Subject: Ion trap mass analyzer for our bench GC-MS

We build a bench gas chromatograph-mass spectrometer and need its mass analyzer: a quadrupole ion trap, with its own electron source, complete on one vacuum flange. We expect to take 300 a year and want to pay no more than €1,400 each.

It bolts to a CF63 port with a wide 71.1 mm bore and eight M8 bolts on a 92.2 mm circle. A heater jacket leaves a 110 mm circle for the flange. The analyzer may reach 90 mm into the manifold from the sealing face, where the ion detector begins, and 45 mm back on the air side, where our cables end in push-on sockets for 1.3 mm pins. One person fits it by hand, so keep it under 2 kg.

Angles run counter-clockwise from our 5 mm locating pin, seen from the vacuum side. That pin stands 48 mm off the axis, midway between two bolts. Two 6 mm guide pins sit on the bolt circle at 45° and 225°. Two things slide in from the side after bolting: a 1 mm sprung RF contact at 105°, 30.8 mm from the sealing face, and the column's transfer line at 145°, 18.5 mm from the face, with a 2.5 mm tip.

Our RF supply gives 7.5 kV peak at 1 MHz. We need masses from 10 to 650 Da. The column brings 1 ml/min of helium, and the trap should hold it at 0.1 to 1 Pa while the manifold stays near 1 mPa. The unit is baked at 250 °C. Helium leakage must stay below 1e-9 mbar l/s.

Users clean the electrodes themselves, in gloves, with nothing more than a small screwdriver. It should go back together without measuring or setting anything. A filament that burns out must not end the day's work, and the user should be able to replace it.

The designer's answer:

**How large a trap the RF supply can drive**

The heaviest ion sets the voltage. With r0 = 10 mm and the cap tips z0 = 7.8 mm from the centre, ejecting 650 Da at 1 MHz takes V = 0.908·m·Ω²·(r0² + 2z0²)/8e = 6.7 kV peak. The supply gives 7.5 kV. A trap with r0 = 12 mm and the same proportions would hold more ions, but it needs 1.44 times the voltage, 9.6 kV. So r0 is 10 mm. The caps stand 0.7 mm further out than the ideal 7.07 mm, to offset the field error from their holes.

**Passing a 7.5 kV electrode through a 71 mm bore**

I aim for 3 mm between the ring electrode and anything near earth, which is 2.5 kV/mm. Electrodes of 62 mm leave 4.5 mm to the port wall, and the leads to the caps run in that space.

Three M3 studs on a 54 mm circle hold the stack. They pass through the caps in alumina bushings and past the ring through three scallops, 3 mm from each floor and 4 mm from each flank.

Two other layouts lose:
- A round ring inside the studs needs about 52 mm to hold its spacers. That pushes the studs out to a radius of 30.5 mm and the caps past 68 mm, where the leads no longer fit.
- A steel can round the same electrodes, 69 mm outside and 65 mm inside, stands only 1.5 mm from the ring. It also adds 0.2 kg, which uses up nearly all the slack to 2 kg.

**The electron source sits inside the entrance cap**

Behind a flat-backed cap with the same rim, the source would lengthen the stack by the 17.3 mm that it now reaches into the cap. The reach would grow from 78 to 95 mm, against 90 allowed. A thinner flat cap could fit, but its dome alone stands 6 mm high, and the electrons would have to pass a 1.5 mm hole at least that long. So each cap has a 90° conical recess, 44 mm at the mouth, which leaves 0.7 mm of steel at the axis. On the exit side the same recess opens toward the detector.

Two ribbons share a common post. One burns at about 1.5 A and the other is the spare. A folded steel tray behind and over them sends the electrons forward through a 3.4 mm hole. A cup-shaped gate electrode, switched between about -150 and +150 V, stops or passes them. A wave washer presses the gate with 8 N against an alumina ring that centres it in the cap's cone.

The filament is a plug-in unit: three Kovar posts brazed into an alumina disc, with sockets below. The disc enters its seat 4 mm above rest and the sockets meet the pins at 2.5 mm, so the seat guides and keys it first.

**Holding helium in the trap**

1 ml/min is 1.7 Pa·l/s. With small insulating posts between the electrodes, each open gap would be about π × 48 × 11.5 = 1,700 mm², and the pressure would fall below 0.01 Pa. Closed tubular spacers leave only the seven exit holes (9 mm²), the entrance hole (2 mm²) and the space round the transfer line (14 mm²). At 31 l/s per cm² for helium that is about 8 l/s, so roughly 0.2 Pa.

**Steel, quartz and a 250 °C bake**

The spacers are quartz, 13.5 mm long. Quartz barely grows, so the distance between the electrodes' seats stays put. Over 230 K, steel outgrows a 48.5 mm quartz ring by 0.19 mm. Each electrode therefore holds its spacer from outside, with 0.04 mm of play cold and about 0.23 mm hot. A steel spigot inside the 43 mm bore would need 0.17 mm of play cold, or it would crack the quartz.

Studs and bushings set the caps' angle, and three 1.5 mm pegs pass it on to the ring. The studs would also take a cap turned by 120°, but then its thread misses the strap or the lead. Two stand in the entrance cap, inside the notch that the lower spacer has for the transfer line. The third stands under the ring and drops into a radial slot in that spacer's upper end. Without them, a ring turned 2° would lose 1 mm at a stud. With 0.1 mm of play on each side, notch and slot together let the ring turn 0.5°, which is 0.2 mm at a stud. The pegs end 0.2 mm below the electrodes' rims, clear of the transfer line. A notched spacer put in upside down doesn't seat, and a ring put in upside down keeps the plain spacer above it from seating.

Between pedestal and springs the stack is 60 mm high. Heated, the studs grow about 0.04 mm more than it does. Plain nuts would need nearly 1 kN of preload per stud to stay tight, and that load would pass through quartz. Instead each stud has a spring: 70,000 × 1⁴/(8 × 5.4³ × 5) = 11 N/mm, squeezed from 13.2 to 11 mm, about 25 N. The difference in growth changes that by less than 1 N.

The user should not have to judge torque. Each thumb nut runs down until the floor of its hole meets the stud's tip, and that sets the spring's length.

**Six wires through one flange**

Common post, two ribbons, gate and two caps need six pins; the RF comes in from the side. A custom multi-pin header would need its own tooling. At €1,400 a unit I use six catalogue feedthroughs, each welded to a 0.5 mm lip on the vacuum side.

The flange is 304L, 107 mm across to suit the heater jacket, with 3.2 mm of metal outside the bolt holes. Its 0.8 mm pedestal, 2 mm of exposed bushing and half the stack put the ring's RF socket at 30.8 mm.

**Making 300 a year**

- Flange, electrodes, gate, studs, pegs and nuts are turned, then milled or drilled where needed. The knife edge and the ring's hyperbola are each finished in one pass. The 304 electrodes are polished and chromium plated. Then the pegs are pushed in, and a laser spot at the foot of each, on the side toward the axis, holds it and stays clear of the quartz.
- Alumina parts are pressed, fired and ground, so they have plain holes and no threads.
- Spacers are cut from quartz tube and ground all over.
- Tray, gate contact, clip and strap are laser cut from thin sheet. Dies would not pay at this volume.
- Posts are bent wire, and the clamp springs are coiled 301 wire.

Gasket, feedthroughs, pin sockets, ribbon, wave washer, PTFE sleeving and M2 screws are bought.

**Order of assembly**

1. Weld in the feedthroughs, then fit the entrance cap's strap and the sleeved exit lead to their pins.
2. Plug in the filament and fit its clip. Add the gate's insulator, contact, washer, the gate itself and its centring ring.
3. Screw in the studs. Add bushings and entrance cap, then turn the notched spacer until it drops over the cap's pegs.
4. Lower the ring and turn it until its peg drops into the spacer's slot. Add the plain spacer and the exit cap.
5. Add upper bushings, springs and nuts. Screw both leads to their caps, then lay in the gasket.

**Check against the brief**

- *Port, pins and transfer line:* met. The flange has 8.4 mm holes on 92.2 mm for the M8 bolts, a 5.5 mm slot for the 5 mm pin, 6.4 mm holes for the 6 mm guides and 1.3 mm pins for the cables. The 62 mm stack enters the 71.1 mm bore. The transfer line's tip has 0.25 mm over the cap's rim, and still enters if the notch stands 3° off. The pegs and bushings keep it within 1°.
- *RF contact:* met by calculation. The socket's bore leaves only 0.1 mm all round. Play in bushings and registers can shift it 0.2 mm, play at the pegs another 0.3 mm, and the flange's play on its guide pins 0.2 mm, 0.7 mm in all. So the socket has a 3 mm countersunk mouth, which catches the 1 mm contact up to 1 mm off.
- *Flange within 110 mm:* met, 107 mm.
- *Reach of 90 mm inward, 45 mm back:* met, 78 and 36.5 mm.
- *Under 2 kg:* met, 1.79 kg.
- *10 to 650 Da:* met by calculation, from 0.1 kV for the lightest to 6.7 kV for the heaviest, out of 7.5 kV.
- *Standing 7.5 kV:* to be tested. Play in bushings and registers can cut the 3 mm at a stud to about 2.8 mm.
- *0.1 to 1 Pa of helium:* to be tested; estimated at 0.2 Pa. At the scallops the spacers' seat on the ring narrows to 0.3 mm.
- *Manifold near 1 mPa:* not shown. All 1.7 Pa·l/s ends up there, and holding 1 mPa takes about 1,700 l/s of pumping for helium. The buyer has to tell us the pump's speed; if it is lower, the pump, the flow or the 1 mPa must change.
- *250 °C bake:* to be tested. The PTFE sleeve is the weakest material, good for about 260 °C.
- *Leak below 1e-9 mbar l/s:* to be tested. The pockets of the two outer feedthroughs come within 0.7 mm of the knife edge's foot. Whether so thin a wall carries the edge under the bolts' load has to be worked out first.
- *Cleaning with a small screwdriver:* met, once the flange is unbolted: the nuts turn by hand, the leads have slotted screws, and the pegs set the ring, which would otherwise need a gauge pin.
- *Nothing to measure or set:* missed. The pegs set the notched spacer and the ring, but the exit lead is dressed by hand, 3 mm from the ring and under 1 mm from the port. Before release it must become a stiff wire, bent in a jig. Of the 4.5 mm between ring and port, a 1 mm wire kept 3 mm from the ring would leave only 0.5 mm to the port. Its thickness, its path and how the stack passes it still have to be worked out, and the model doesn't have it.
- *Filament failure:* met, with a spare ribbon and a plug-in unit. Changing the unit means taking the stack apart, so the exit lead then has to be dressed again by hand.
- *€1,400:* not costed. Catalogue feedthroughs, laser-cut sheet and tube-cut spacers serve it, but parts, welding and assembly must be priced at 300 a year before release.

design.py (build123d, millimetres) builds the pieces and their assembly, and ends with product, the parts list, where each made piece names the folder of its shop programs. Its other words: bodies: what moves as one, the first standing still; joins: how the copies of a body hold; joints: a tree, each at 0 in the pose drawn; after: joints that move first; holds_by: the pair that keeps a setting, or hand, or load; flexible: thin and springy; stops: copies that meet at the end of a range; springs: their two ends; cables: drawn only; order: each copy with the way it comes from, and how far; show: about six seconds of the product at work; stands: false if it is held, hung or bolted down; mounted: what a wall, door or bench holds; comes_out: pulls right out; along: threaded on before the wire is fixed; part_of: the larger machine; yearly: how many are made in a year; spec: the ratings, loads, sizes and flows of such a product; harnesses: wires and cables with their ends, holds and runs, cut to length.

FILE: design.py
"""Quadrupole ion trap mass analyzer on a CF63 flange."""
from math import cos, radians, sin, sqrt, tan

from build123d import *


EDGE = 0.4  # edge break on flange and end caps
M2, M3, M4 = 2, 3, 4
M2_PITCH, M3_PITCH = 0.4, 0.5

# Flange: CF63 seal and bolt pattern on a rim smaller than the standard 114 x 17.5; z = 0 on its face
FLANGE_D, FLANGE_T = 107, 16.5
BOLTS, BOLT_R, BOLT_D, BOLT_START = 8, 46.1, 8.4, 22.5
GUIDES, GUIDE_D = 2, 6.4
HOLE_EDGE = 0.2
RECESS_D, RECESS_DEPTH = 82.5, 1.2
KNIFE_D, KNIFE_DEPTH, KNIFE_ANGLE, KNIFE_BACK_ANGLE = 77.2, 0.65, 20, 30
KNIFE_ROOT = 1.32  # the flank ends in a flat as wide as the turning tool
PEDESTAL_D, PEDESTAL_H = 63, 0.8
KEY_ANGLE, KEY_W, KEY_R = 135, 5.5, 48  # locating slot in the rim
LEAK_ANGLE, LEAK_DEPTH = 90, 1.2  # vee groove for the helium probe
SEAT_D, SEAT_FLAT, SEAT_CORNER_R, SEAT_DEPTH = 28.1, 12.2, 3, 4  # pilots and keys the filament before its sockets meet the pins
WELL_D, WELL_DEPTH = 24, 6.5  # pumped through the gate's pocket
GASKET_D, GASKET_BORE, GASKET_T = 82.3, 71.1, 2  # CF63 wide-bore gasket, new and unbitten

# Electrodes: ring r2 - 2 z2 = R0^2; caps 2 z2 - r2 = R0^2, moved outward to Z0
R0, Z0 = 10, 7.8
ELECTRODE_D, CAP_T, RIM_T, RIM_EDGE = 62, 14.2, 4.6, 0.2
REGISTER_D, REGISTER_DEPTH = 48.5, 1  # every electrode centres its spacer from outside, so that hot steel grows away from the quartz
REGISTER_BORE, REGISTER_FLAT_D, REGISTER_RISE = 40.7, 43.4, 0.07  # inside the seat the floor follows the turning tool's edge
SPACER_D, SPACER_H = REGISTER_D - 0.04, 13.5
SPACER_BORE, SPACER_EDGE = 43, 0.3  # the chamfer clears the register's R0.2 corner
RING_BODY_D, RING_BODY_H, RING_CORNER_R = 36, 19, 1.2
INLET_D, INLET_ANGLE = 7, 280  # notch for the transfer line
PEG_D, PEG_IN, PEG_OUT, PEG_VENT = 1.5, 1.8, 0.8, 0.25  # keys, ending below the electrodes' rims; a flat vents each blind hole
PEG_R, PEG_Y = 22.7, 2.5  # two in the cap stand 0.1 from the notch's flanks; the third is opposite, under the ring
PEG_SLOT_W, PEG_SLOT_DEPTH = 1.7, 0.9  # hidden in the ring's register
CONE_D, CONE_TIP_R = 44, 6  # 90 degree recess in each cap
EXITS, EXIT_R, EXIT_D = 6, 1.9, 1.3  # round a seventh, central hole
ENTRANCE_D = 1.5
GROOVE_ANGLE, GROOVE_W, GROOVE_R, GROOVE_FLARE_R = 270, 7, 28.5, 30.4
SCALLOP_W, SCALLOP_ROOT_R, SCALLOP_LIP_R, SCALLOP_EDGE = 11, 2.5, 3, 0.7
SCALLOP_FLOOR = 22.5  # between the spacers, 3 from the stud
WEB_EDGE = 0.4  # chamfer on the web where it faces a stud
RUNOUT_D = ELECTRODE_D + 1.2  # the scallops' lips and chamfers run out to this circle
RF_ANGLE, RF_D, RF_MOUTH_D = 240, 1.2, 3  # socket for the RF contact; its mouth catches a contact up to 1 mm off
RF_DEPTH = 3
TERMINAL_ANGLE, STRAP_ANGLE = 225, 135  # radial threads in the caps
TAP_HOLE_DEPTH = 7

# Clamp: three like sets
STUDS, STUD_R, STUD_START, STUD_L = 3, 27, 60, 71
STUD_HOLE_D, BUSH_SEAT_D, BUSH_D = 4.8, 6.5, 6.3
POINT_D, POINT_L = 2.2, 1.5  # long dog points keep the stud's threads out of the tap's run-out in flange and nut
STUD_IN, STUD_TAP_DEPTH = 6.3, 5.5  # the stud's points bottom on flat floors in flange and nut, which sets the spring's length
STUD_THREAD_L, STUD_FOOT_THREAD_L = 9, 7.5
VENT_FLAT_L, VENT_FLAT_DEPTH = 8, 0.35  # vents the stud's blind hole
POINT_FLAT_DEPTH = 0.5  # keeps the nut's vent open
SPANNER_AF, SPANNER_Z, SPANNER_L = 2.5, 14, 4  # inside the entrance cap
BUSH_BORE, BUSH_H, BUSH_SEAT_DEPTH, BUSH_LEAD_IN = 3.2, 6, 4, 0.5
BUSH_MOUTH_D, BUSH_MOUTH_DEPTH = 4.4, 3  # clears the nut's shank
SPRING_D, SPRING_WIRE, SPRING_COILS, SPRING_L = 6.4, 1, 5, 11
SPRING_FREE = 13.2  # 25 N as fitted
NUT_D, NUT_H, NUT_EDGE, NUT_VENT_D, SHANK_D = 9.9, 6.2, 0.8, 1.4, 4.2
KNURLS, KNURL_DEPTH = 31, 0.7  # hobbed, and so deeper than a rolled knurl
SCREW_L, SCREW_HEAD_D, SCREW_HEAD_H, SCREW_SLOT = 4, 3.8, 1.3, 0.6  # ISO 1207 M2x4 without its vent bore

# Feedthroughs and leads
FEED_R, EXIT_FEED_ANGLE, ENTRANCE_FEED_ANGLE, POCKET_D = 33.1, 210, 150, 9
FEED_HOLE_D, LIP_D, LIP_H = 5, 6, 0.8  # weld lip on the vacuum side, a little thicker than the feedthrough's neck
FEED_D, FEED_L, NECK_D, NECK_BORE = 6.35, 5, 4.95, 4.2
FEED_CERAMIC_D, FEED_CERAMIC_Z, FEED_CERAMIC_L = 5, 8, 10
PIN_D, PIN_OUT, LEAD_PIN_L, LONG_PIN_L, LEAD_LAP = 1.3, 20, 35, 42.5, 3
STRAP_W, STRAP_T, STRAP_DROP = 4.5, 0.3, 5
FLARE_Y, FLARE_L, FLARE_ANGLE, FLARE_R = 2.5, 2.5, 30, 0.5  # leads the entrance cap past the strap
LEAD_D, SLEEVE_D, SLEEVE_BORE, SLEEVE_L, SLEEVE_LEAN, SLEEVE_INWARD = 0.5, 2.4, 1.9, 27.5, 18, 3
SLEEVE_FOOT, SLEEVE_BEND_R = 19, 12  # captive on the lead, it stands on the feedthrough's ceramic
SCREW_CLEAR_D = 2.6

# Electron source, inside the entrance cap's recess
DISC_D, DISC_T, DISC_FLAT, DISC_BOSS_H = 28, 2.5, 12, 1.5
POST_X, POST_Y, COMMON_Y, POST_HOLE_D = 4, 5.1, -3.4, 1.45
POST_H, POST_ARM, POST_BEND_R = 15, 4.6, 2
SOCKET_D, SOCKET_L, SOCKET_GAP, SOCKET_CRIMP, SOCKET_MOUTH_D = 2.2, 6, 0.5, 2, 1.9
SOCKET_DEPTH, SOCKET_GRIP = 3.5, 2.5  # the pin stops short of the socket's floor, so that the disc seats
RIBBON_L, RIBBON_W, RIBBON_T, RIBBON_Y, RIBBON_SPLAY = 9, 0.3, 0.025, 0.45, 3.5  # one burns at 1.5 A, one is spare
RIBBON_ARCH = 0.5  # rises to 0.75 when hot
TRAY_L, TRAY_W, TRAY_H, TRAY_BEND_R, TRAY_TAB_L, TRAY_TAB_W = 5.2, 6.4, 3, 0.3, 5.5, 2.4
TRAY_HOLE_D = 3.4  # in the hood over the ribbons; it focuses the electrons on the entrance hole
FOIL_T = 0.2  # tray and gate conductor
CLIP_R, CLIP_W, CLIP_REACH, CLIP_T, CLIP_BEND, CLIP_SLOT_W = 22.5, 5, 8.3, 0.3, 0.2, 5.5
COLLAR_D, COLLAR_BORE, COLLAR_H = 22, 17.7, 5.5  # gate insulator
GATE_FEED_R, CONDUCTOR_BORE, TAB_W, TAB_R = 16, 17.9, 4, 14.5
WAVE_D, WAVE_BORE, WAVE_T, WAVE_H = 21.6, 17.8, 0.2, 1.4  # 2.0 free; 8 N and 530 MPa as fitted
GATE_D, GATE_BORE, GATE_BORE_DEPTH, GATE_CUP_H = 17.5, 16, 10, 10.8
GATE_SKIRT, GATE_RIM_T, GATE_TUBE_D, GATE_H, GATE_HOLE_D = 3, 1, 6, 16.7, 4
GATE_VENTS, GATE_VENT_D, GATE_VENT_Z = 4, 3, 6.5  # the filament is pumped through these
CENTRING_D, CENTRING_BORE, CENTRING_CONE = 19, 6.1, 1.5
BYPASSES, BYPASS_D = 3, 6  # notches that let the trap's gas pass outside the gate

# Heights above the pins' air-side tips
FACE_Z = PIN_OUT + FLANGE_T
PEDESTAL_Z = FACE_Z + PEDESTAL_H
STACK_Z = PEDESTAL_Z + BUSH_H - BUSH_SEAT_DEPTH
WEB_T = RIM_T - 2 * REGISTER_DEPTH
CAP_TO_CENTRE = CAP_T - REGISTER_DEPTH + SPACER_H + WEB_T / 2
CENTRE_Z = STACK_Z + CAP_TO_CENTRE
TOP_Z = CENTRE_Z + CAP_TO_CENTRE
SPRING_Z = TOP_Z + BUSH_H - BUSH_SEAT_DEPTH
NUT_Z = SPRING_Z + SPRING_L
STUD_Z = PEDESTAL_Z - STUD_IN
SHANK_L = NUT_Z + STUD_IN - STUD_Z - STUD_L
NECK_L = PEDESTAL_Z - WELL_DEPTH - PIN_OUT
DISC_Z = PEDESTAL_Z - SEAT_DEPTH
CLIP_DEPTH = SEAT_DEPTH - DISC_T + CLIP_BEND
SOCKET_Z = DISC_Z - SOCKET_GAP - SOCKET_L
SHORT_PIN_L = SOCKET_Z + SOCKET_GRIP
POST_Z = SOCKET_Z + SOCKET_L - SOCKET_CRIMP
RIBBON_Z = POST_Z + POST_H + PIN_D / 2
CONDUCTOR_Z = DISC_Z + DISC_T + COLLAR_H
GATE_POST_H = CONDUCTOR_Z - PIN_D / 2 - POST_Z
GATE_Z = CONDUCTOR_Z + FOIL_T + WAVE_H - GATE_SKIRT
CENTRING_Z = GATE_Z + GATE_CUP_H
CENTRING_H = STACK_Z + (CONE_D - CENTRING_D) / 2 + CENTRING_CONE - CENTRING_Z
ON_BASE = (Align.CENTER, Align.CENTER, Align.MIN)


def polar(r, angle):
    return r * cos(radians(angle)), r * sin(radians(angle))


def radial(angle, r, z):
    """A place on a cylinder, its z pointing outward and its y upward."""
    return Location(Plane((*polar(r, angle), z), x_dir=(*polar(1, angle + 90), 0), z_dir=(*polar(1, angle), 0)))


def ring_r(z):
    """Radius of the ring's bore at z from the trap's centre."""
    return sqrt(R0**2 + 2 * z**2)


def dome_z(r):
    """Height of a cap's dome over its back face."""
    return CAP_TO_CENTRE - Z0 - (sqrt(R0**2 + r**2) - R0) / sqrt(2)


DOME_R = sqrt((R0 + sqrt(2) * (dome_z(0) - CAP_T)) ** 2 - R0**2)
CONE_END = (CONE_TIP_R / sqrt(2), CONE_D / 2 - CONE_TIP_R / sqrt(2))
CONE_DEPTH = CONE_D / 2 - CONE_TIP_R * (sqrt(2) - 1)
KNIFE_ROOT_R = KNIFE_D / 2 + (KNIFE_ROOT - KNIFE_DEPTH) / tan(radians(KNIFE_ANGLE))
SEAL = [(RECESS_D / 2, 0), (RECESS_D / 2, -KNIFE_ROOT), (KNIFE_ROOT_R, -KNIFE_ROOT), (KNIFE_D / 2, -KNIFE_DEPTH),
        (KNIFE_D / 2 - (RECESS_DEPTH - KNIFE_DEPTH) * tan(radians(KNIFE_BACK_ANGLE)), -RECESS_DEPTH), (PEDESTAL_D / 2, -RECESS_DEPTH)]
STUD_XY = [polar(STUD_R, STUD_START + i * 360 / STUDS) for i in range(STUDS)]
POST_XY = [(-POST_X, COMMON_Y), (POST_X, -POST_Y), (POST_X, POST_Y)]
CAP_FEED_XY = [polar(FEED_R, EXIT_FEED_ANGLE), polar(FEED_R, ENTRANCE_FEED_ANGLE)]
SOCKET_XY = [*POST_XY, (-GATE_FEED_R, 0)]
FEED_XY = [*SOCKET_XY, *CAP_FEED_XY]  # common, filaments 1 and 2, gate, exit cap, entrance cap
SLEEVE_END = polar(SLEEVE_L, 90 - SLEEVE_LEAN)
STRAP_END = (FEED_R * sin(radians(ENTRANCE_FEED_ANGLE - STRAP_ANGLE)), -STRAP_DROP)


def keyed_outline(d, flat):
    """A circle with a flat toward -x."""
    with BuildSketch() as outline:
        Circle(d / 2)
        split(bisect_by=Plane.YZ.offset(-flat))
        fillet(outline.vertices().group_by(Axis.X)[0], SEAT_CORNER_R)
    return outline.sketch


def register():
    """The groove that seats a spacer, under a face on z = 0."""
    with BuildPart() as groove:
        with BuildSketch(Plane.XZ):
            Polygon((REGISTER_BORE / 2, 0), (REGISTER_BORE / 2, REGISTER_RISE - REGISTER_DEPTH), (REGISTER_FLAT_D / 2, -REGISTER_DEPTH),
                    (REGISTER_D / 2, -REGISTER_DEPTH), (REGISTER_D / 2, 0), align=None)
        revolve(axis=Axis.Z)
    return groove.part


def make_flange():
    r, top = FLANGE_D / 2, PEDESTAL_H
    with BuildPart() as flange:
        with BuildSketch(Plane.XZ):
            Polygon((0, -FLANGE_T), (r - EDGE, -FLANGE_T), (r, EDGE - FLANGE_T), (r, -EDGE), (r - EDGE, 0), *SEAL,
                    (PEDESTAL_D / 2, top - EDGE), (PEDESTAL_D / 2 - EDGE, top), (0, top), align=None)
        revolve(axis=Axis.Z)
        with BuildSketch(Plane.XY.offset(top)):
            add(keyed_outline(SEAT_D, SEAT_FLAT))
        extrude(amount=-SEAT_DEPTH, mode=Mode.SUBTRACT)
        chamfer(flange.faces().sort_by(Axis.Z)[-1].inner_wires()[0].edges(), EDGE)
        with BuildSketch(Plane.XY.offset(top)):
            SlotCenterPoint((CLIP_R / 2, 0), (CLIP_R, 0), CLIP_SLOT_W)
        extrude(amount=-CLIP_DEPTH, mode=Mode.SUBTRACT)
        with PolarLocations(BOLT_R, BOLTS, BOLT_START):
            CounterSinkHole(BOLT_D / 2, BOLT_D / 2 + HOLE_EDGE, counter_sink_angle=90)
        with PolarLocations(BOLT_R, GUIDES):
            CounterSinkHole(GUIDE_D / 2, GUIDE_D / 2 + HOLE_EDGE, counter_sink_angle=90)
        with BuildSketch():
            SlotCenterPoint(polar(r, KEY_ANGLE), polar(KEY_R, KEY_ANGLE), KEY_W)
        extrude(amount=-FLANGE_T, mode=Mode.SUBTRACT)
        with BuildSketch(radial(LEAK_ANGLE, r, 0)):
            RegularPolygon(LEAK_DEPTH, 4)
        extrude(amount=RECESS_D / 2 - EDGE - r, mode=Mode.SUBTRACT)
        with Locations((0, 0, top)):
            Hole(WELL_D / 2, WELL_DEPTH)
            with Locations(*STUD_XY):
                Hole(M3 / 2, STUD_IN)
            with Locations((CLIP_R, 0, -CLIP_DEPTH)):
                Hole(M2 / 2, TAP_HOLE_DEPTH)
            with Locations(*FEED_XY):
                CounterBoreHole(FEED_HOLE_D / 2, POCKET_D / 2, WELL_DEPTH)
        with BuildSketch(Plane.XY.offset(top - WELL_DEPTH)):
            with Locations(*FEED_XY):
                Circle(POCKET_D / 2)
                Circle(LIP_D / 2, mode=Mode.SUBTRACT)
        extrude(amount=-LIP_H, mode=Mode.SUBTRACT)
    return flange.part


def cap_blank():
    """What both end caps share; the back face lies on z = 0 and the dome points up."""
    r = ELECTRODE_D / 2
    dome = [(DOME_R * i / 12, dome_z(DOME_R * i / 12)) for i in range(13)]
    with BuildPart() as cap:
        with BuildSketch(Plane.XZ):
            with BuildLine():
                Spline(*dome)
                Polyline(dome[-1], (r - EDGE, CAP_T), (r, CAP_T - EDGE), (r, EDGE), (r - EDGE, 0), (CONE_D / 2, 0), CONE_END)
                RadiusArc(CONE_END, (0, CONE_DEPTH), -CONE_TIP_R)
                Line((0, CONE_DEPTH), dome[0])
            make_face()
        revolve(axis=Axis.Z)
        add(Pos(Z=CAP_T) * register(), mode=Mode.SUBTRACT)
        with Locations(Rot(X=180)), Locations(*STUD_XY):
            CounterBoreHole(STUD_HOLE_D / 2, BUSH_SEAT_D / 2, BUSH_SEAT_DEPTH)
    return cap.part


def make_entrance_cap():
    with BuildPart() as cap:
        add(cap_blank())
        Hole(ENTRANCE_D / 2)
        with Locations(Pos(Z=CAP_T - REGISTER_DEPTH) * Rot(Z=INLET_ANGLE)), Locations((PEG_R, -PEG_Y), (PEG_R, PEG_Y)):
            Hole(PEG_D / 2, PEG_IN)
        with Locations(Rot(X=180)), Locations(*STUD_XY):
            CounterSinkHole(BUSH_SEAT_D / 2, BUSH_SEAT_D / 2 + BUSH_LEAD_IN, BUSH_SEAT_DEPTH, 90)
        with Locations(radial(STRAP_ANGLE, ELECTRODE_D / 2, CAP_T / 2)):
            Hole(M2 / 2, TAP_HOLE_DEPTH)
        with Locations(radial(TERMINAL_ANGLE, ELECTRODE_D / 2, CAP_T / 2)):
            CounterSinkHole(M4 / 2, M4 / 2 + HOLE_EDGE, TAP_HOLE_DEPTH, 90)
    return cap.part


def make_exit_cap():
    """As it sits in the stack: the back face on z = 0, the dome pointing down."""
    groove_ends = polar(ELECTRODE_D / 2, GROOVE_ANGLE), polar(GROOVE_R, GROOVE_ANGLE)
    with BuildPart() as cap:
        add(cap_blank(), rotation=(180, 0, 0))
        Hole(EXIT_D / 2)
        with PolarLocations(EXIT_R, EXITS):
            Hole(EXIT_D / 2)
        with BuildSketch():
            SlotCenterPoint(*groove_ends, GROOVE_W)
            with Locations(polar(GROOVE_FLARE_R + GROOVE_W / 2, GROOVE_ANGLE)):
                RegularPolygon(GROOVE_W, 4)
        extrude(amount=-CAP_T, mode=Mode.SUBTRACT)
        with BuildSketch():
            SlotCenterPoint(*groove_ends, GROOVE_W + 2 * EDGE)
        extrude(amount=-2 * EDGE, taper=45, mode=Mode.SUBTRACT)
        with Locations(radial(TERMINAL_ANGLE, ELECTRODE_D / 2, -CAP_T / 2)):
            Hole(M2 / 2, TAP_HOLE_DEPTH)
    return cap.part


def make_ring_electrode():
    top, bevel = RING_BODY_H / 2, REGISTER_DEPTH + WEB_EDGE
    bore = [(ring_r(top * i / 8), top * i / 8) for i in range(-8, 9)]
    with BuildPart() as ring:
        with BuildSketch() as rim:
            Circle(RUNOUT_D / 2)
            with PolarLocations(SCALLOP_FLOOR + SCALLOP_W, STUDS, STUD_START):
                RectangleRounded(2 * SCALLOP_W, SCALLOP_W, SCALLOP_ROOT_R, mode=Mode.SUBTRACT)
            fillet(rim.vertices().filter_by(lambda v: Vector(v).length > ELECTRODE_D / 2), SCALLOP_LIP_R)
        extrude(amount=RIM_T / 2, both=True)
        chamfer(ring.faces().filter_by(Axis.Z).edges(), SCALLOP_EDGE)
        with BuildSketch(Plane.XZ) as turned_rim:
            Rectangle(ELECTRODE_D / 2, RIM_T, align=(Align.MIN, Align.CENTER))
            chamfer(turned_rim.vertices().group_by(Axis.X)[-1], RIM_EDGE)
        revolve(axis=Axis.Z, mode=Mode.INTERSECT)
        Hole(RING_BODY_D / 2)
        with BuildSketch(Plane.XZ) as body:
            with BuildLine():
                Spline(*bore)
                Polyline(bore[-1], (RING_BODY_D / 2, top), (RING_BODY_D / 2, -top), bore[0])
            make_face()
            fillet(body.vertices().group_by(Axis.X)[-1], RING_CORNER_R)
        revolve(axis=Axis.Z)
        for side in (Pos(Z=RIM_T / 2), Rot(X=180) * Pos(Z=RIM_T / 2)):
            with BuildSketch(side):
                with PolarLocations(SCALLOP_FLOOR + SCALLOP_ROOT_R, STUDS, STUD_START):
                    SlotCenterToCenter(SCALLOP_W - 2 * SCALLOP_ROOT_R, 2 * (SCALLOP_ROOT_R + bevel), 90)
            extrude(amount=-2 * bevel, taper=45, mode=Mode.SUBTRACT)
            add(side * register(), mode=Mode.SUBTRACT)
        with Locations(radial(RF_ANGLE, ELECTRODE_D / 2, 0)):
            CounterSinkHole(RF_D / 2, RF_MOUTH_D / 2, RF_DEPTH, 90)
        with Locations(Pos(*polar(-PEG_R, INLET_ANGLE), -WEB_T / 2) * Rot(X=180)):
            Hole(PEG_D / 2, PEG_IN)
    return ring.part


def tube(d, bore, length):
    with BuildPart() as body:
        with BuildSketch():
            Circle(d / 2)
            Circle(bore / 2, mode=Mode.SUBTRACT)
        extrude(amount=length)
    return body.part


def make_spacer():
    with BuildPart() as spacer:
        add(tube(SPACER_D, SPACER_BORE, SPACER_H))
        chamfer(spacer.edges().filter_by(GeomType.CIRCLE), SPACER_EDGE)
    return spacer.part


def make_inlet_spacer():
    with BuildPart() as spacer:
        add(make_spacer())
        with BuildSketch(Plane.YZ):
            with Locations((0, REGISTER_DEPTH)):
                Circle(INLET_D / 2)
        extrude(amount=SPACER_D, mode=Mode.SUBTRACT)
        with Locations((0, 0, SPACER_H)):
            Box(SPACER_D, PEG_SLOT_W, 2 * PEG_SLOT_DEPTH, align=(Align.MAX, Align.CENTER, Align.CENTER), mode=Mode.SUBTRACT)
    return spacer.part


def make_peg():
    """The end with the vent flat, on z = 0, goes into the electrode."""
    with BuildPart() as peg:
        Cylinder(PEG_D / 2, PEG_IN + PEG_OUT, align=ON_BASE)
        chamfer(peg.edges().filter_by(GeomType.CIRCLE), HOLE_EDGE)
        with Locations((PEG_D - PEG_VENT, 0)):
            Box(PEG_D, PEG_D, PEG_IN + HOLE_EDGE, align=ON_BASE, mode=Mode.SUBTRACT)
    return peg.part


def make_gasket():
    return tube(GASKET_D, GASKET_BORE, GASKET_T)


def make_bushing():
    """The chamfered end, on z = 0, goes into the cap."""
    with BuildPart() as bushing:
        Cylinder(BUSH_D / 2, BUSH_H, align=ON_BASE)
        chamfer(bushing.edges().sort_by(Axis.Z)[0], EDGE)
        with Locations((0, 0, BUSH_H)):
            CounterBoreHole(BUSH_BORE / 2, BUSH_MOUTH_D / 2, BUSH_MOUTH_DEPTH)
    return bushing.part


def make_spring():
    """The room that the coil of spring-hard wire takes as fitted."""
    return tube(SPRING_D, SPRING_D - 2 * SPRING_WIRE, SPRING_L)


def make_lead_sleeve():
    """Straight as bought; the lead bends it."""
    with BuildPart() as sleeve:
        with BuildLine(Plane.YZ):
            FilletPolyline((0, -SLEEVE_FOOT), (0, 0), SLEEVE_END, radius=SLEEVE_BEND_R)
        with BuildSketch(Plane.XY.offset(-SLEEVE_FOOT)):
            Circle(SLEEVE_D / 2)
            Circle(SLEEVE_BORE / 2, mode=Mode.SUBTRACT)
        sweep()
    return sleeve.part


def make_stud():
    with BuildPart() as stud:
        with Locations((0, 0, STUD_L / 2)):
            Cylinder(M3 / 2, STUD_L - 2 * POINT_L)
            chamfer(stud.edges().filter_by(GeomType.CIRCLE), (M3 - POINT_D) / 2)
            Cylinder(POINT_D / 2, STUD_L)
        with Locations((M3 - VENT_FLAT_DEPTH, 0)):
            Box(M3, M3, VENT_FLAT_L, align=ON_BASE, mode=Mode.SUBTRACT)
        with Locations((POINT_D - POINT_FLAT_DEPTH, 0, STUD_L)):
            Box(POINT_D, POINT_D, POINT_L, mode=Mode.SUBTRACT)
        with Locations((0, 0, SPANNER_Z)), PolarLocations((SPANNER_AF + M3) / 2, 2):
            Box(M3, M3, SPANNER_L, align=ON_BASE, mode=Mode.SUBTRACT)
    return stud.part


def make_thumb_nut():
    """The face that bears on the spring lies on z = 0."""
    with BuildPart() as nut:
        Cylinder(NUT_D / 2, NUT_H, align=ON_BASE)
        chamfer(nut.edges().filter_by(GeomType.CIRCLE), NUT_EDGE)
        with BuildSketch():
            with PolarLocations(NUT_D / 2, KNURLS):
                RegularPolygon(KNURL_DEPTH, 3, rotation=180)
        extrude(amount=NUT_H, mode=Mode.SUBTRACT)
        with BuildSketch():
            Circle(SHANK_D / 2)
        extrude(amount=-SHANK_L)
        with Locations(Pos(Z=-SHANK_L) * Rot(X=180)):
            CounterBoreHole(NUT_VENT_D / 2, M3 / 2, STUD_IN)
        chamfer(nut.faces().sort_by(Axis.Z)[-1].inner_wires()[0].edges(), HOLE_EDGE)
    return nut.part


def make_screw():
    with BuildPart() as screw:
        Cylinder(SCREW_HEAD_D / 2, SCREW_HEAD_H, align=ON_BASE)
        fillet(screw.edges().sort_by(Axis.Z)[-1], EDGE)
        with Locations((0, 0, SCREW_HEAD_H)):
            Box(SCREW_HEAD_D, SCREW_SLOT, 2 * SCREW_SLOT, rotation=(0, 0, 45), mode=Mode.SUBTRACT)
        with BuildSketch():
            Circle(M2 / 2)
        extrude(amount=-SCREW_L)
    return screw.part


def make_cap_strap():
    up, out = polar(FLARE_L, FLARE_ANGLE)
    with BuildPart() as strap:
        with BuildSketch():
            SlotCenterPoint(Vector(STRAP_END) / 2, STRAP_END, STRAP_W)
        extrude(amount=STRAP_T)
        with BuildLine(Plane.YZ):
            FilletPolyline((0, 0), (FLARE_Y, 0), (FLARE_Y + up, out), radius=FLARE_R + STRAP_T)
        with BuildSketch(Plane.XZ):
            Rectangle(STRAP_W, STRAP_T, align=(Align.CENTER, Align.MIN))
        sweep()
        Hole(SCREW_CLEAR_D / 2)
    return strap.part


def make_feedthrough_body():
    """The shoulder bears on the flange's air side, on z = 0; the neck reaches through to the weld lip."""
    with BuildPart() as body:
        with Locations((0, 0, -FEED_L)):
            Cylinder(FEED_D / 2, FEED_L, align=ON_BASE)
        Cylinder(NECK_D / 2, NECK_L, align=ON_BASE)
        with Locations(Pos(Z=-FEED_L) * Rot(X=180)):
            CounterBoreHole(NECK_BORE / 2, FEED_CERAMIC_D / 2, FEED_CERAMIC_Z + FEED_CERAMIC_L + FEED_L - PIN_OUT)
    return body.part


def make_feedthrough_insulator():
    return tube(FEED_CERAMIC_D, PIN_D, FEED_CERAMIC_L)


def make_feedthrough_pin(length):
    with BuildPart() as pin:
        Cylinder(PIN_D / 2, length, align=ON_BASE)
        chamfer(pin.edges().filter_by(GeomType.CIRCLE), HOLE_EDGE)
    return pin.part


def make_pin_socket():
    """The mouth for the pin lies on z = 0; the crimp barrel is on top."""
    with BuildPart() as socket:
        Cylinder(SOCKET_D / 2, SOCKET_L, align=ON_BASE)
        with Locations(Rot(X=180)):
            CounterSinkHole(PIN_D / 2, SOCKET_MOUTH_D / 2, SOCKET_DEPTH, 90)
        with Locations((0, 0, SOCKET_L)):
            Hole(PIN_D / 2, SOCKET_CRIMP)
    return socket.part


def make_filament_disc(stock=0):
    """As fired, it has stock on the faces that are ground."""
    with BuildPart() as disc:
        with BuildSketch(Plane.XY.offset(-stock)):
            add(keyed_outline(DISC_D + 2 * stock, DISC_FLAT))
        extrude(amount=DISC_T + 2 * stock)
        Cylinder(GATE_D / 2 + stock, DISC_T + DISC_BOSS_H, align=ON_BASE)
        with Locations(*POST_XY):
            Hole(POST_HOLE_D / 2)
    return disc.part


def bent_post(height):
    with BuildPart() as post:
        with BuildLine(Plane.YZ):
            FilletPolyline((0, 0), (0, height), (POST_ARM, height), radius=POST_BEND_R)
        with BuildSketch():
            Circle(PIN_D / 2)
        sweep()
    return post.part


def make_filament_post():
    return bent_post(POST_H)


def make_gate_post():
    return bent_post(GATE_POST_H)


def make_ribbon():
    """Cut from the spool and arched in the welding jig, so that it grows toward the gate."""
    with BuildPart() as ribbon:
        with BuildLine(Plane.XZ):
            Line((-RIBBON_L / 2, 0), (-POST_X, 0))
            ThreePointArc((-POST_X, 0), (0, RIBBON_ARCH), (POST_X, 0))
            Line((POST_X, 0), (RIBBON_L / 2, 0))
        with BuildSketch(Plane.YZ.offset(-RIBBON_L / 2)):
            Rectangle(RIBBON_W, RIBBON_T, align=(Align.CENTER, Align.MIN))
        sweep(transition=Transition.RIGHT)
    return ribbon.part


def make_repeller_tray():
    """A floor behind the ribbons, with a tab under the common post, folded over them as a pierced hood."""
    with BuildPart() as tray:
        with BuildSketch(Plane.YZ):
            with Locations((-TRAY_W / 2, TRAY_H / 2)):
                RectangleRounded(2 * TRAY_W, TRAY_H, TRAY_BEND_R + FOIL_T)
                RectangleRounded(2 * (TRAY_W - FOIL_T), TRAY_H - 2 * FOIL_T, TRAY_BEND_R, mode=Mode.SUBTRACT)
        extrude(amount=TRAY_L / 2, both=True)
        split(bisect_by=Plane.XZ.offset(TRAY_W / 2), keep=Keep.BOTTOM)
        Box(TRAY_TAB_L, TRAY_TAB_W, FOIL_T, align=(Align.MAX, Align.CENTER, Align.MIN))
        with Locations((0, 0, TRAY_H)):
            Hole(TRAY_HOLE_D / 2, FOIL_T)
    return tray.part


def make_filament_clip():
    """A flat leaf, drawn unbent; the disc stands CLIP_BEND over the floor of its slot, and it presses with 4 N."""
    with BuildPart() as clip:
        with BuildSketch():
            SlotCenterPoint((-CLIP_REACH / 2, 0), (0, 0), CLIP_W)
            Circle(SCREW_CLEAR_D / 2, mode=Mode.SUBTRACT)
        extrude(amount=CLIP_T)
    return clip.part


def make_gate_insulator():
    return tube(COLLAR_D, COLLAR_BORE, COLLAR_H)


def make_gate_conductor():
    """A contact ring with a tab for its plug-in post."""
    with BuildPart() as conductor:
        with BuildSketch():
            Circle(COLLAR_D / 2)
            Rectangle(TAB_R, TAB_W, align=(Align.MAX, Align.CENTER))
            Circle(CONDUCTOR_BORE / 2, mode=Mode.SUBTRACT)
        extrude(amount=FOIL_T)
    return conductor.part


def make_wave_washer():
    rise = (WAVE_H - WAVE_T) / 2
    rims = [Edge.make_spline([(*polar(d / 2, a), rise + rise * cos(radians(3 * a))) for a in range(0, 360, 10)], periodic=True)
            for d in (WAVE_BORE, WAVE_D)]
    with BuildPart() as washer:
        extrude(Face.make_surface_from_curves(*rims), amount=WAVE_T, dir=(0, 0, 1))
    return washer.part


def make_electron_gate():
    with BuildPart() as gate:
        Cylinder(GATE_D / 2, GATE_CUP_H, align=ON_BASE)
        Cylinder(GATE_TUBE_D / 2, GATE_H, align=ON_BASE)
        with Locations((0, 0, GATE_SKIRT)):
            Cylinder(COLLAR_D / 2, GATE_RIM_T, align=ON_BASE)
        with Locations(Rot(X=180)):
            CounterBoreHole(GATE_HOLE_D / 2, GATE_BORE / 2, GATE_BORE_DEPTH)
        with Locations(*[radial(i * 360 / GATE_VENTS, GATE_D / 2, GATE_VENT_Z) for i in range(GATE_VENTS)]):
            Hole(GATE_VENT_D / 2, GATE_VENT_D)
    return gate.part


def make_centring_ring():
    with BuildPart() as ring:
        Cylinder(CENTRING_D / 2, CENTRING_H, align=ON_BASE)
        chamfer(ring.edges().sort_by(Axis.Z)[-1], CENTRING_CONE)
        Hole(CENTRING_BORE / 2)
        with PolarLocations(CENTRING_D / 2, BYPASSES):
            Hole(BYPASS_D / 2)
    return ring.part


BUSHINGS_AT = Pos(Z=PEDESTAL_Z + BUSH_H) * Rot(X=180), Pos(Z=SPRING_Z - BUSH_H)
PEGS_AT = [*[Pos(Z=STACK_Z + CAP_T - REGISTER_DEPTH - PEG_IN) * Rot(Z=INLET_ANGLE) * Pos(PEG_R, y) for y in (-PEG_Y, PEG_Y)],
           Pos(*polar(-PEG_R, INLET_ANGLE), CENTRE_Z - WEB_T / 2 + PEG_IN) * Rot(X=180)]
SLEEVE_AT = Rot(Z=EXIT_FEED_ANGLE) * Pos(FEED_R - LEAD_D / 2, 0, FEED_CERAMIC_Z + FEED_CERAMIC_L + SLEEVE_FOOT) * Rot(Z=SLEEVE_INWARD)
STRAP_AT = radial(STRAP_ANGLE, ELECTRODE_D / 2, STACK_Z + CAP_T / 2)
TERMINAL_AT = radial(TERMINAL_ANGLE, ELECTRODE_D / 2, TOP_Z - CAP_T / 2)

if __name__ == "__main__":
    body, insulator, short_pin = make_feedthrough_body(), make_feedthrough_insulator(), make_feedthrough_pin(SHORT_PIN_L)
    socket, post, ribbon, screw = make_pin_socket(), make_filament_post(), make_ribbon(), make_screw()
    stud, bushing, spring, nut, peg = make_stud(), make_bushing(), make_spring(), make_thumb_nut(), make_peg()
    assembly = Compound(children=[
        Pos(Z=FACE_Z) * make_flange(),  # Flange-1
        Pos(Z=FACE_Z - KNIFE_DEPTH) * make_gasket(),  # Gasket-1
        *[Pos(x, y, PIN_OUT) * body for x, y in FEED_XY],  # Feedthrough body
        *[Pos(x, y, FEED_CERAMIC_Z) * insulator for x, y in FEED_XY],  # Feedthrough insulator
        *[Pos(x, y) * short_pin for x, y in SOCKET_XY],  # Short pin
        Pos(*CAP_FEED_XY[0]) * make_feedthrough_pin(LEAD_PIN_L),  # Lead pin-1
        Pos(*CAP_FEED_XY[1]) * make_feedthrough_pin(LONG_PIN_L),  # Long pin-1
        *[Pos(x, y, SOCKET_Z) * socket for x, y in SOCKET_XY],  # Pin socket
        Pos(Z=DISC_Z) * make_filament_disc(),  # Filament disc-1
        *[Pos(x, y, POST_Z) * Rot(Z=180 if y > 0 else 0) * post for x, y in POST_XY],  # Filament post
        Pos(Z=RIBBON_Z - PIN_D - FOIL_T) * make_repeller_tray(),  # Repeller tray-1
        *[Pos(0, side * RIBBON_Y, RIBBON_Z) * Rot(Z=side * RIBBON_SPLAY) * ribbon for side in (-1, 1)],  # Ribbon
        Pos(CLIP_R, 0, PEDESTAL_Z - CLIP_DEPTH) * make_filament_clip(),  # Filament clip-1
        Pos(CLIP_R, 0, PEDESTAL_Z - CLIP_DEPTH + CLIP_T) * screw,  # Screw-1
        Pos(Z=DISC_Z + DISC_T) * make_gate_insulator(),  # Gate insulator-1
        Pos(Z=CONDUCTOR_Z) * make_gate_conductor(),  # Gate conductor-1
        Pos(-GATE_FEED_R, 0, POST_Z) * Rot(Z=-90) * make_gate_post(),  # Gate post-1
        Pos(Z=CONDUCTOR_Z + FOIL_T) * make_wave_washer(),  # Wave washer-1
        Pos(Z=GATE_Z) * make_electron_gate(),  # Electron gate-1
        Pos(Z=CENTRING_Z) * make_centring_ring(),  # Centring ring-1
        *[Pos(x, y, STUD_Z) * stud for x, y in STUD_XY],  # Stud
        *[Pos(x, y) * place * bushing for place in BUSHINGS_AT for x, y in STUD_XY],  # Bushing
        Pos(Z=STACK_Z) * make_entrance_cap(),  # Entrance cap-1
        Pos(Z=STACK_Z + CAP_T - REGISTER_DEPTH) * Rot(Z=INLET_ANGLE) * make_inlet_spacer(),  # Inlet spacer-1
        Pos(Z=CENTRE_Z) * make_ring_electrode(),  # Ring electrode-1
        Pos(Z=CENTRE_Z + WEB_T / 2) * make_spacer(),  # Spacer-1
        Pos(Z=TOP_Z) * make_exit_cap(),  # Exit cap-1
        *[place * peg for place in PEGS_AT],  # Peg
        *[Pos(x, y, SPRING_Z) * spring for x, y in STUD_XY],  # Spring
        *[Pos(x, y, NUT_Z) * nut for x, y in STUD_XY],  # Thumb nut
        STRAP_AT * make_cap_strap(),  # Cap strap-1
        STRAP_AT * Pos(Z=STRAP_T) * screw,  # Screw-2
        TERMINAL_AT * Pos(Z=LEAD_D) * screw,  # Screw-3
        SLEEVE_AT * make_lead_sleeve(),  # Lead sleeve-1
    ])


def copies(name, last, first=1):
    return [f"{name}-{i}" for i in range(first, last + 1)]


def from_above(names, travel=75):
    return {"put": names, "from": [0, 0, 1], "travel": travel}


def from_below(names):
    return {"put": names, "from": [0, 0, -1], "travel": 30}


def point(place, x=0, y=0, z=0):
    return list((place * Pos(x, y, z)).position)


FEEDTHROUGH = "weldable vacuum feedthrough with neck for a 5 mm hole, 1 pin cropped to length, 5 A 1 kV"
ELECTRODE = {"material": "stainless steel 304", "finish": "chrome"}
STAINLESS = {"material": "stainless steel 304", "finish": "stainless"}
SPRING_STEEL = {"material": "stainless spring steel 301", "finish": "stainless"}
ALUMINA = {"material": "ceramic Al2O3", "finish": "white ceramic"}
QUARTZ = {"material": "quartz glass", "finish": "#c4c7cd frosted"}
NUT_SLACK = 360 * (SPRING_FREE - SPRING_L) / M3_PITCH
NUT_OFF = 360 * STUD_IN / M3_PITCH
NUTS = list(enumerate(STUD_XY, 1))
PINS = list(enumerate(copies("Short pin", 4) + ["Lead pin-1", "Long pin-1"], 1))
POSTS = list(enumerate(copies("Filament post", 3) + ["Gate post-1"], 1))
# The bare lead passes 3 from the ring and 0.9 from the port, and lies under the screw's head on both sides: along, up and out from the terminal
LEAD_BOW = [point(TERMINAL_AT, *p) for p in ((0.7, -22.5, 3.5), (3.5, -17.5, 3.1), (7.3, -12, 2), (4.3, -8.4, 1.3), (-0.5, -6.5, 0.6))]
LEAD_LOOP = [point(TERMINAL_AT, x, y, LEAD_D / 2) for x, y in ((-2.2, 2.6), (-0.7, 4), (0.9, 2.8))]
LEAD_TAIL = [point(TERMINAL_AT, x, y, LEAD_D / 2) for x, y in ((5.2, -0.2), (6.8, -4.5))]
LEAD_PINCH = {name: TERMINAL_AT * Rot(Z=angle) * Pos((M2 + SCREW_HEAD_D) / 4, 0, LEAD_D / 2) for name, angle in (("left", 195), ("right", 15))}
LEAD_FOOT = [*polar(FEED_R - (PIN_D + LEAD_D) / 2, EXIT_FEED_ANGLE), LEAD_PIN_L - LEAD_LAP]

product = {
    "name": "Ion trap mass analyzer on a CF63 flange",
    "yearly": 300,
    "part_of": "gas chromatograph-mass spectrometer",
    "stands": False,
    "mounted": ["Flange-1"],
    "pieces": {
        "Flange": {"folder": "flange", "material": "stainless steel 304L", "finish": "stainless", "threads": [
            {"male": False, "d": M3, "pitch": M3_PITCH, "from": [x, y, PEDESTAL_H], "to": [x, y, PEDESTAL_H - STUD_TAP_DEPTH]} for x, y in STUD_XY]},
        "Entrance cap": {"folder": "entrance_cap", **ELECTRODE},
        "Ring electrode": {"folder": "ring_electrode", **ELECTRODE},
        "Exit cap": {"folder": "exit_cap", **ELECTRODE},
        "Inlet spacer": {"folder": "inlet_spacer", **QUARTZ},
        "Spacer": {"folder": "spacer", **QUARTZ},
        "Stud": {"folder": "stud", "material": "stainless steel 17-4PH", "finish": "stainless", "threads": [
            {"male": True, "d": M3, "pitch": M3_PITCH, "from": [0, 0, POINT_L], "to": [0, 0, STUD_FOOT_THREAD_L]},
            {"male": True, "d": M3, "pitch": M3_PITCH, "from": [0, 0, STUD_L - POINT_L], "to": [0, 0, STUD_L - STUD_THREAD_L]}]},
        "Peg": {"folder": "peg", **STAINLESS},
        "Bushing": {"folder": "bushing", **ALUMINA},
        "Spring": {"folder": "spring", **SPRING_STEEL},
        "Thumb nut": {"folder": "thumb_nut", "material": "stainless steel 304", "finish": "gold", "threads": [
            {"male": False, "d": M3, "pitch": M3_PITCH, "from": [0, 0, -SHANK_L], "to": [0, 0, STUD_TAP_DEPTH - SHANK_L]}]},
        "Cap strap": {"folder": "cap_strap", "material": "copper OFHC", "finish": "copper"},
        "Filament disc": {"folder": "filament_disc", **ALUMINA},
        "Filament post": {"folder": "filament_post", "material": "nickel alloy Kovar", "finish": "nickel"},
        "Repeller tray": {"folder": "repeller_tray", **STAINLESS},
        "Filament clip": {"folder": "filament_clip", **SPRING_STEEL, "flexible": True},
        "Gate insulator": {"folder": "gate_insulator", **ALUMINA},
        "Gate conductor": {"folder": "gate_conductor", **STAINLESS},
        "Gate post": {"folder": "gate_post", **STAINLESS},
        "Electron gate": {"folder": "electron_gate", **STAINLESS},
        "Centring ring": {"folder": "centring_ring", **ALUMINA},
        "Gasket": {"bought": "gold-plated wide-bore copper gasket for CF63, 82.3 x 71.1 x 2", "material": "copper OFHC", "finish": "gold", "grams": 24},
        "Feedthrough body": {"bought": FEEDTHROUGH, **STAINLESS, "grams": 1.1},
        "Feedthrough insulator": {"bought": FEEDTHROUGH, **ALUMINA, "grams": 0.7},
        **{name: {"bought": FEEDTHROUGH, "material": "nickel alloy 200", "finish": "nickel", "grams": grams}
           for name, grams in (("Short pin", 0.35), ("Lead pin", 0.4), ("Long pin", 0.5))},
        "Pin socket": {"bought": "push-on spring clip socket with crimp barrel for 1.3 pins, 5 A", **SPRING_STEEL, "finish": "gold", "grams": 0.12},
        "Ribbon": {"bought": "rhenium ribbon 0.3 x 0.025 x 9", "material": "tungsten", "finish": "bright steel"},
        "Lead sleeve": {"bought": "PTFE sleeving 2.4 x 1.9 x 46.5", "material": "PTFE", "finish": "white plastic", "grams": 0.17},
        "Wave washer": {"bought": "17-7PH stainless wave spring washer 21.6 x 17.8 x 0.2, 8 N", "flexible": True, "grams": 0.19,
                        **SPRING_STEEL},
        "Screw": {"bought": "vented slotted cheese head screw ISO 1207 M2x4", **STAINLESS, "grams": 0.2, "threads": [
            {"male": True, "d": M2, "pitch": M2_PITCH, "from": [0, 0, 0], "to": [0, 0, -SCREW_L]}]},
    },
    "bodies": {"frame": ["Flange-1"], **{f"nut {i}": [f"Thumb nut-{i}"] for i, _ in NUTS}},
    "joins": [
        ["Gasket-1", "Flange-1", "rests"],
        *[[name, "Flange-1", "weld"] for name in copies("Feedthrough body", 6)],  # laser welds, neck to lip from the vacuum side
        *[[f"Feedthrough insulator-{i}", other, "braze"] for i, pin in PINS for other in (f"Feedthrough body-{i}", pin)],  # as bought
        *[[name, "Filament disc-1", "braze"] for name in copies("Filament post", 3)],  # in a jig that sets the arms
        ["Repeller tray-1", "Filament post-1", "weld"],  # spot welds, as the next two lines
        *[[f"Ribbon-{i}", f"Filament post-{k}", "weld"] for i in (1, 2) for k in (1, i + 1)],
        ["Gate conductor-1", "Gate post-1", "weld"],
        ["Cap strap-1", "Long pin-1", "weld"],  # laser weld, in a jig on the stud holes
        # Laser spots at the pegs' feet, on the side toward the axis
        ["Peg-1", "Entrance cap-1", "weld"],
        ["Peg-2", "Entrance cap-1", "weld"],
        ["Peg-3", "Ring electrode-1", "weld"],
        # Each socket is crimped to its post and unplugs with it; the spring fingers that grip the pin are drawn as a plain bore
        *[[f"Pin socket-{i}", post, "crimp"] for i, post in POSTS],
        *[[f"Pin socket-{i}", f"Short pin-{i}", "clamp"] for i, _ in POSTS],
    ],
    # Each nut runs down until it meets its stud's point, and thread friction under the spring's load holds it
    "joints": [{"name": f"nut {i}", "type": "screw", "on": "frame", "moves": f"nut {i}", "at": [x, y, NUT_Z], "axis": [0, 0, 1],
                "pitch": M3_PITCH, "range": [0, NUT_OFF], "comes_out": True,
                "holds_by": [f"Spring-{i}", f"Thumb nut-{i}"]} for i, (x, y) in NUTS],
    "stops": [{"joint": f"nut {i}", "at": 0, "between": [f"Thumb nut-{i}", f"Stud-{i}"]} for i, _ in NUTS],
    # Each spring sits on its upper bushing, and the nut leaves it past NUT_SLACK
    "springs": [{"copy": f"Spring-{i}", "from": ["frame", [x, y, SPRING_Z]], "to": [f"nut {i}", [x, y, NUT_Z]]} for i, (x, y) in NUTS],
    # Screw-3 makes the contact; the "cap" end is placed at the tip of the tail beyond it
    "harnesses": [{
        "name": "Exit cap lead", "after": "Cap strap-1",  # lap-welded straight, sleeved, and dressed once the stack is on
        "ends": {"pin": {"on": "Lead pin-1", "by": "weld", "at": LEAD_FOOT, "out": [0, 0, 1]},
                 "cap": {"on": "Exit cap-1", "by": "screw", "at": LEAD_TAIL[-1], "out": [0, 0, 1], "after": "Screw-3"}},
        "holds": {name: {"by": "Screw-3", "at": point(place), "along": list(place.y_axis.direction), "after": "Screw-3"} for name, place in LEAD_PINCH.items()},
        "runs": [{"via": ["pin", 63, point(SLEEVE_AT), point(SLEEVE_AT, LEAD_D, *SLEEVE_END), *LEAD_BOW, "left", 8, *LEAD_LOOP, "right", 7, LEAD_TAIL[0], "cap"],
                  "dressed": True}],
        "cables": [{"kind": "bare nickel wire", "d": LEAD_D, "from": "pin", "to": "cap", "amps": 0.01}],
    }],
    "order": [
        {"put": ["Flange-1"]},
        *[from_below([f"Feedthrough body-{i}", f"Feedthrough insulator-{i}", pin]) for i, pin in PINS],
        from_above(["Cap strap-1"]),
        from_above(["Lead sleeve-1"]),
        {"group": "filament", "steps": [{"put": ["Filament disc-1"]}, from_above(copies("Filament post", 3)), from_below(copies("Pin socket", 3)),
                                        from_above(["Ribbon-1"]), from_above(["Ribbon-2"]),
                                        {"put": ["Repeller tray-1"], "from": [0, 1, 0], "travel": 20}]},
        {"group": "gate contact", "steps": [{"put": ["Gate post-1"]}, from_above(["Gate conductor-1"]), from_below(["Pin socket-4"])]},
        {"group": "keyed cap", "steps": [{"put": ["Entrance cap-1"]}, from_above(copies("Peg", 2))]},
        {"group": "keyed ring", "steps": [{"put": ["Ring electrode-1"]}, from_below(["Peg-3"])]},
        *[from_above([name]) for name in ("@filament", "Filament clip-1", "Screw-1", "Gate insulator-1", "@gate contact",
                                          "Wave washer-1", "Electron gate-1", "Centring ring-1")],
        from_above(copies("Stud", 3)),
        from_above(copies("Bushing", 3)),
        *[from_above([name]) for name in ("@keyed cap", "Inlet spacer-1", "@keyed ring", "Spacer-1", "Exit cap-1")],
        from_above(copies("Bushing", 6, first=4)),
        from_above(copies("Spring", 3)),
        from_above(copies("Thumb nut", 3)),
        {"put": ["Screw-2"], "from": [*polar(1, STRAP_ANGLE), 0], "travel": 30},
        {"put": ["Screw-3"], "from": [*polar(1, TERMINAL_ANGLE), 0], "travel": 30},
        from_above(["Gasket-1"], 85),
    ],
    "show": [{"move": {f"nut {i}": NUT_SLACK for i, _ in NUTS}, "seconds": 2},
             *[{"move": {f"nut {i}": 0}, "seconds": 1.4} for i, _ in NUTS]],
    "spec": {
        # The port must be a wide-bore one, as wide as the gasket's bore, to take the stack and its leads
        "mates": [["Flange-1", "CF63 flange", [0, 0, FACE_Z], [0, 0, 1]], ["Gasket-1", "CF63 gasket"]],
        "vacuum": ["Flange-1"], "mbar": 1.3e-5, "bake_c": 250, "range_c": [20, 250], "meets": ["He"],
        "wetted": ["Entrance cap-1", "Ring electrode-1", "Exit cap-1", "Inlet spacer-1", "Spacer-1"],
        "size": [FLANGE_D, FLANGE_D, NUT_Z + NUT_H], "grams": 1790,
        "flows": [{"of": "helium", "in": [*polar(SPACER_BORE / 2, INLET_ANGLE), STACK_Z + CAP_T + INLET_D / 4],
                   "out": [0, 0, TOP_Z - CONE_DEPTH], "bore": 1}],
    },
}
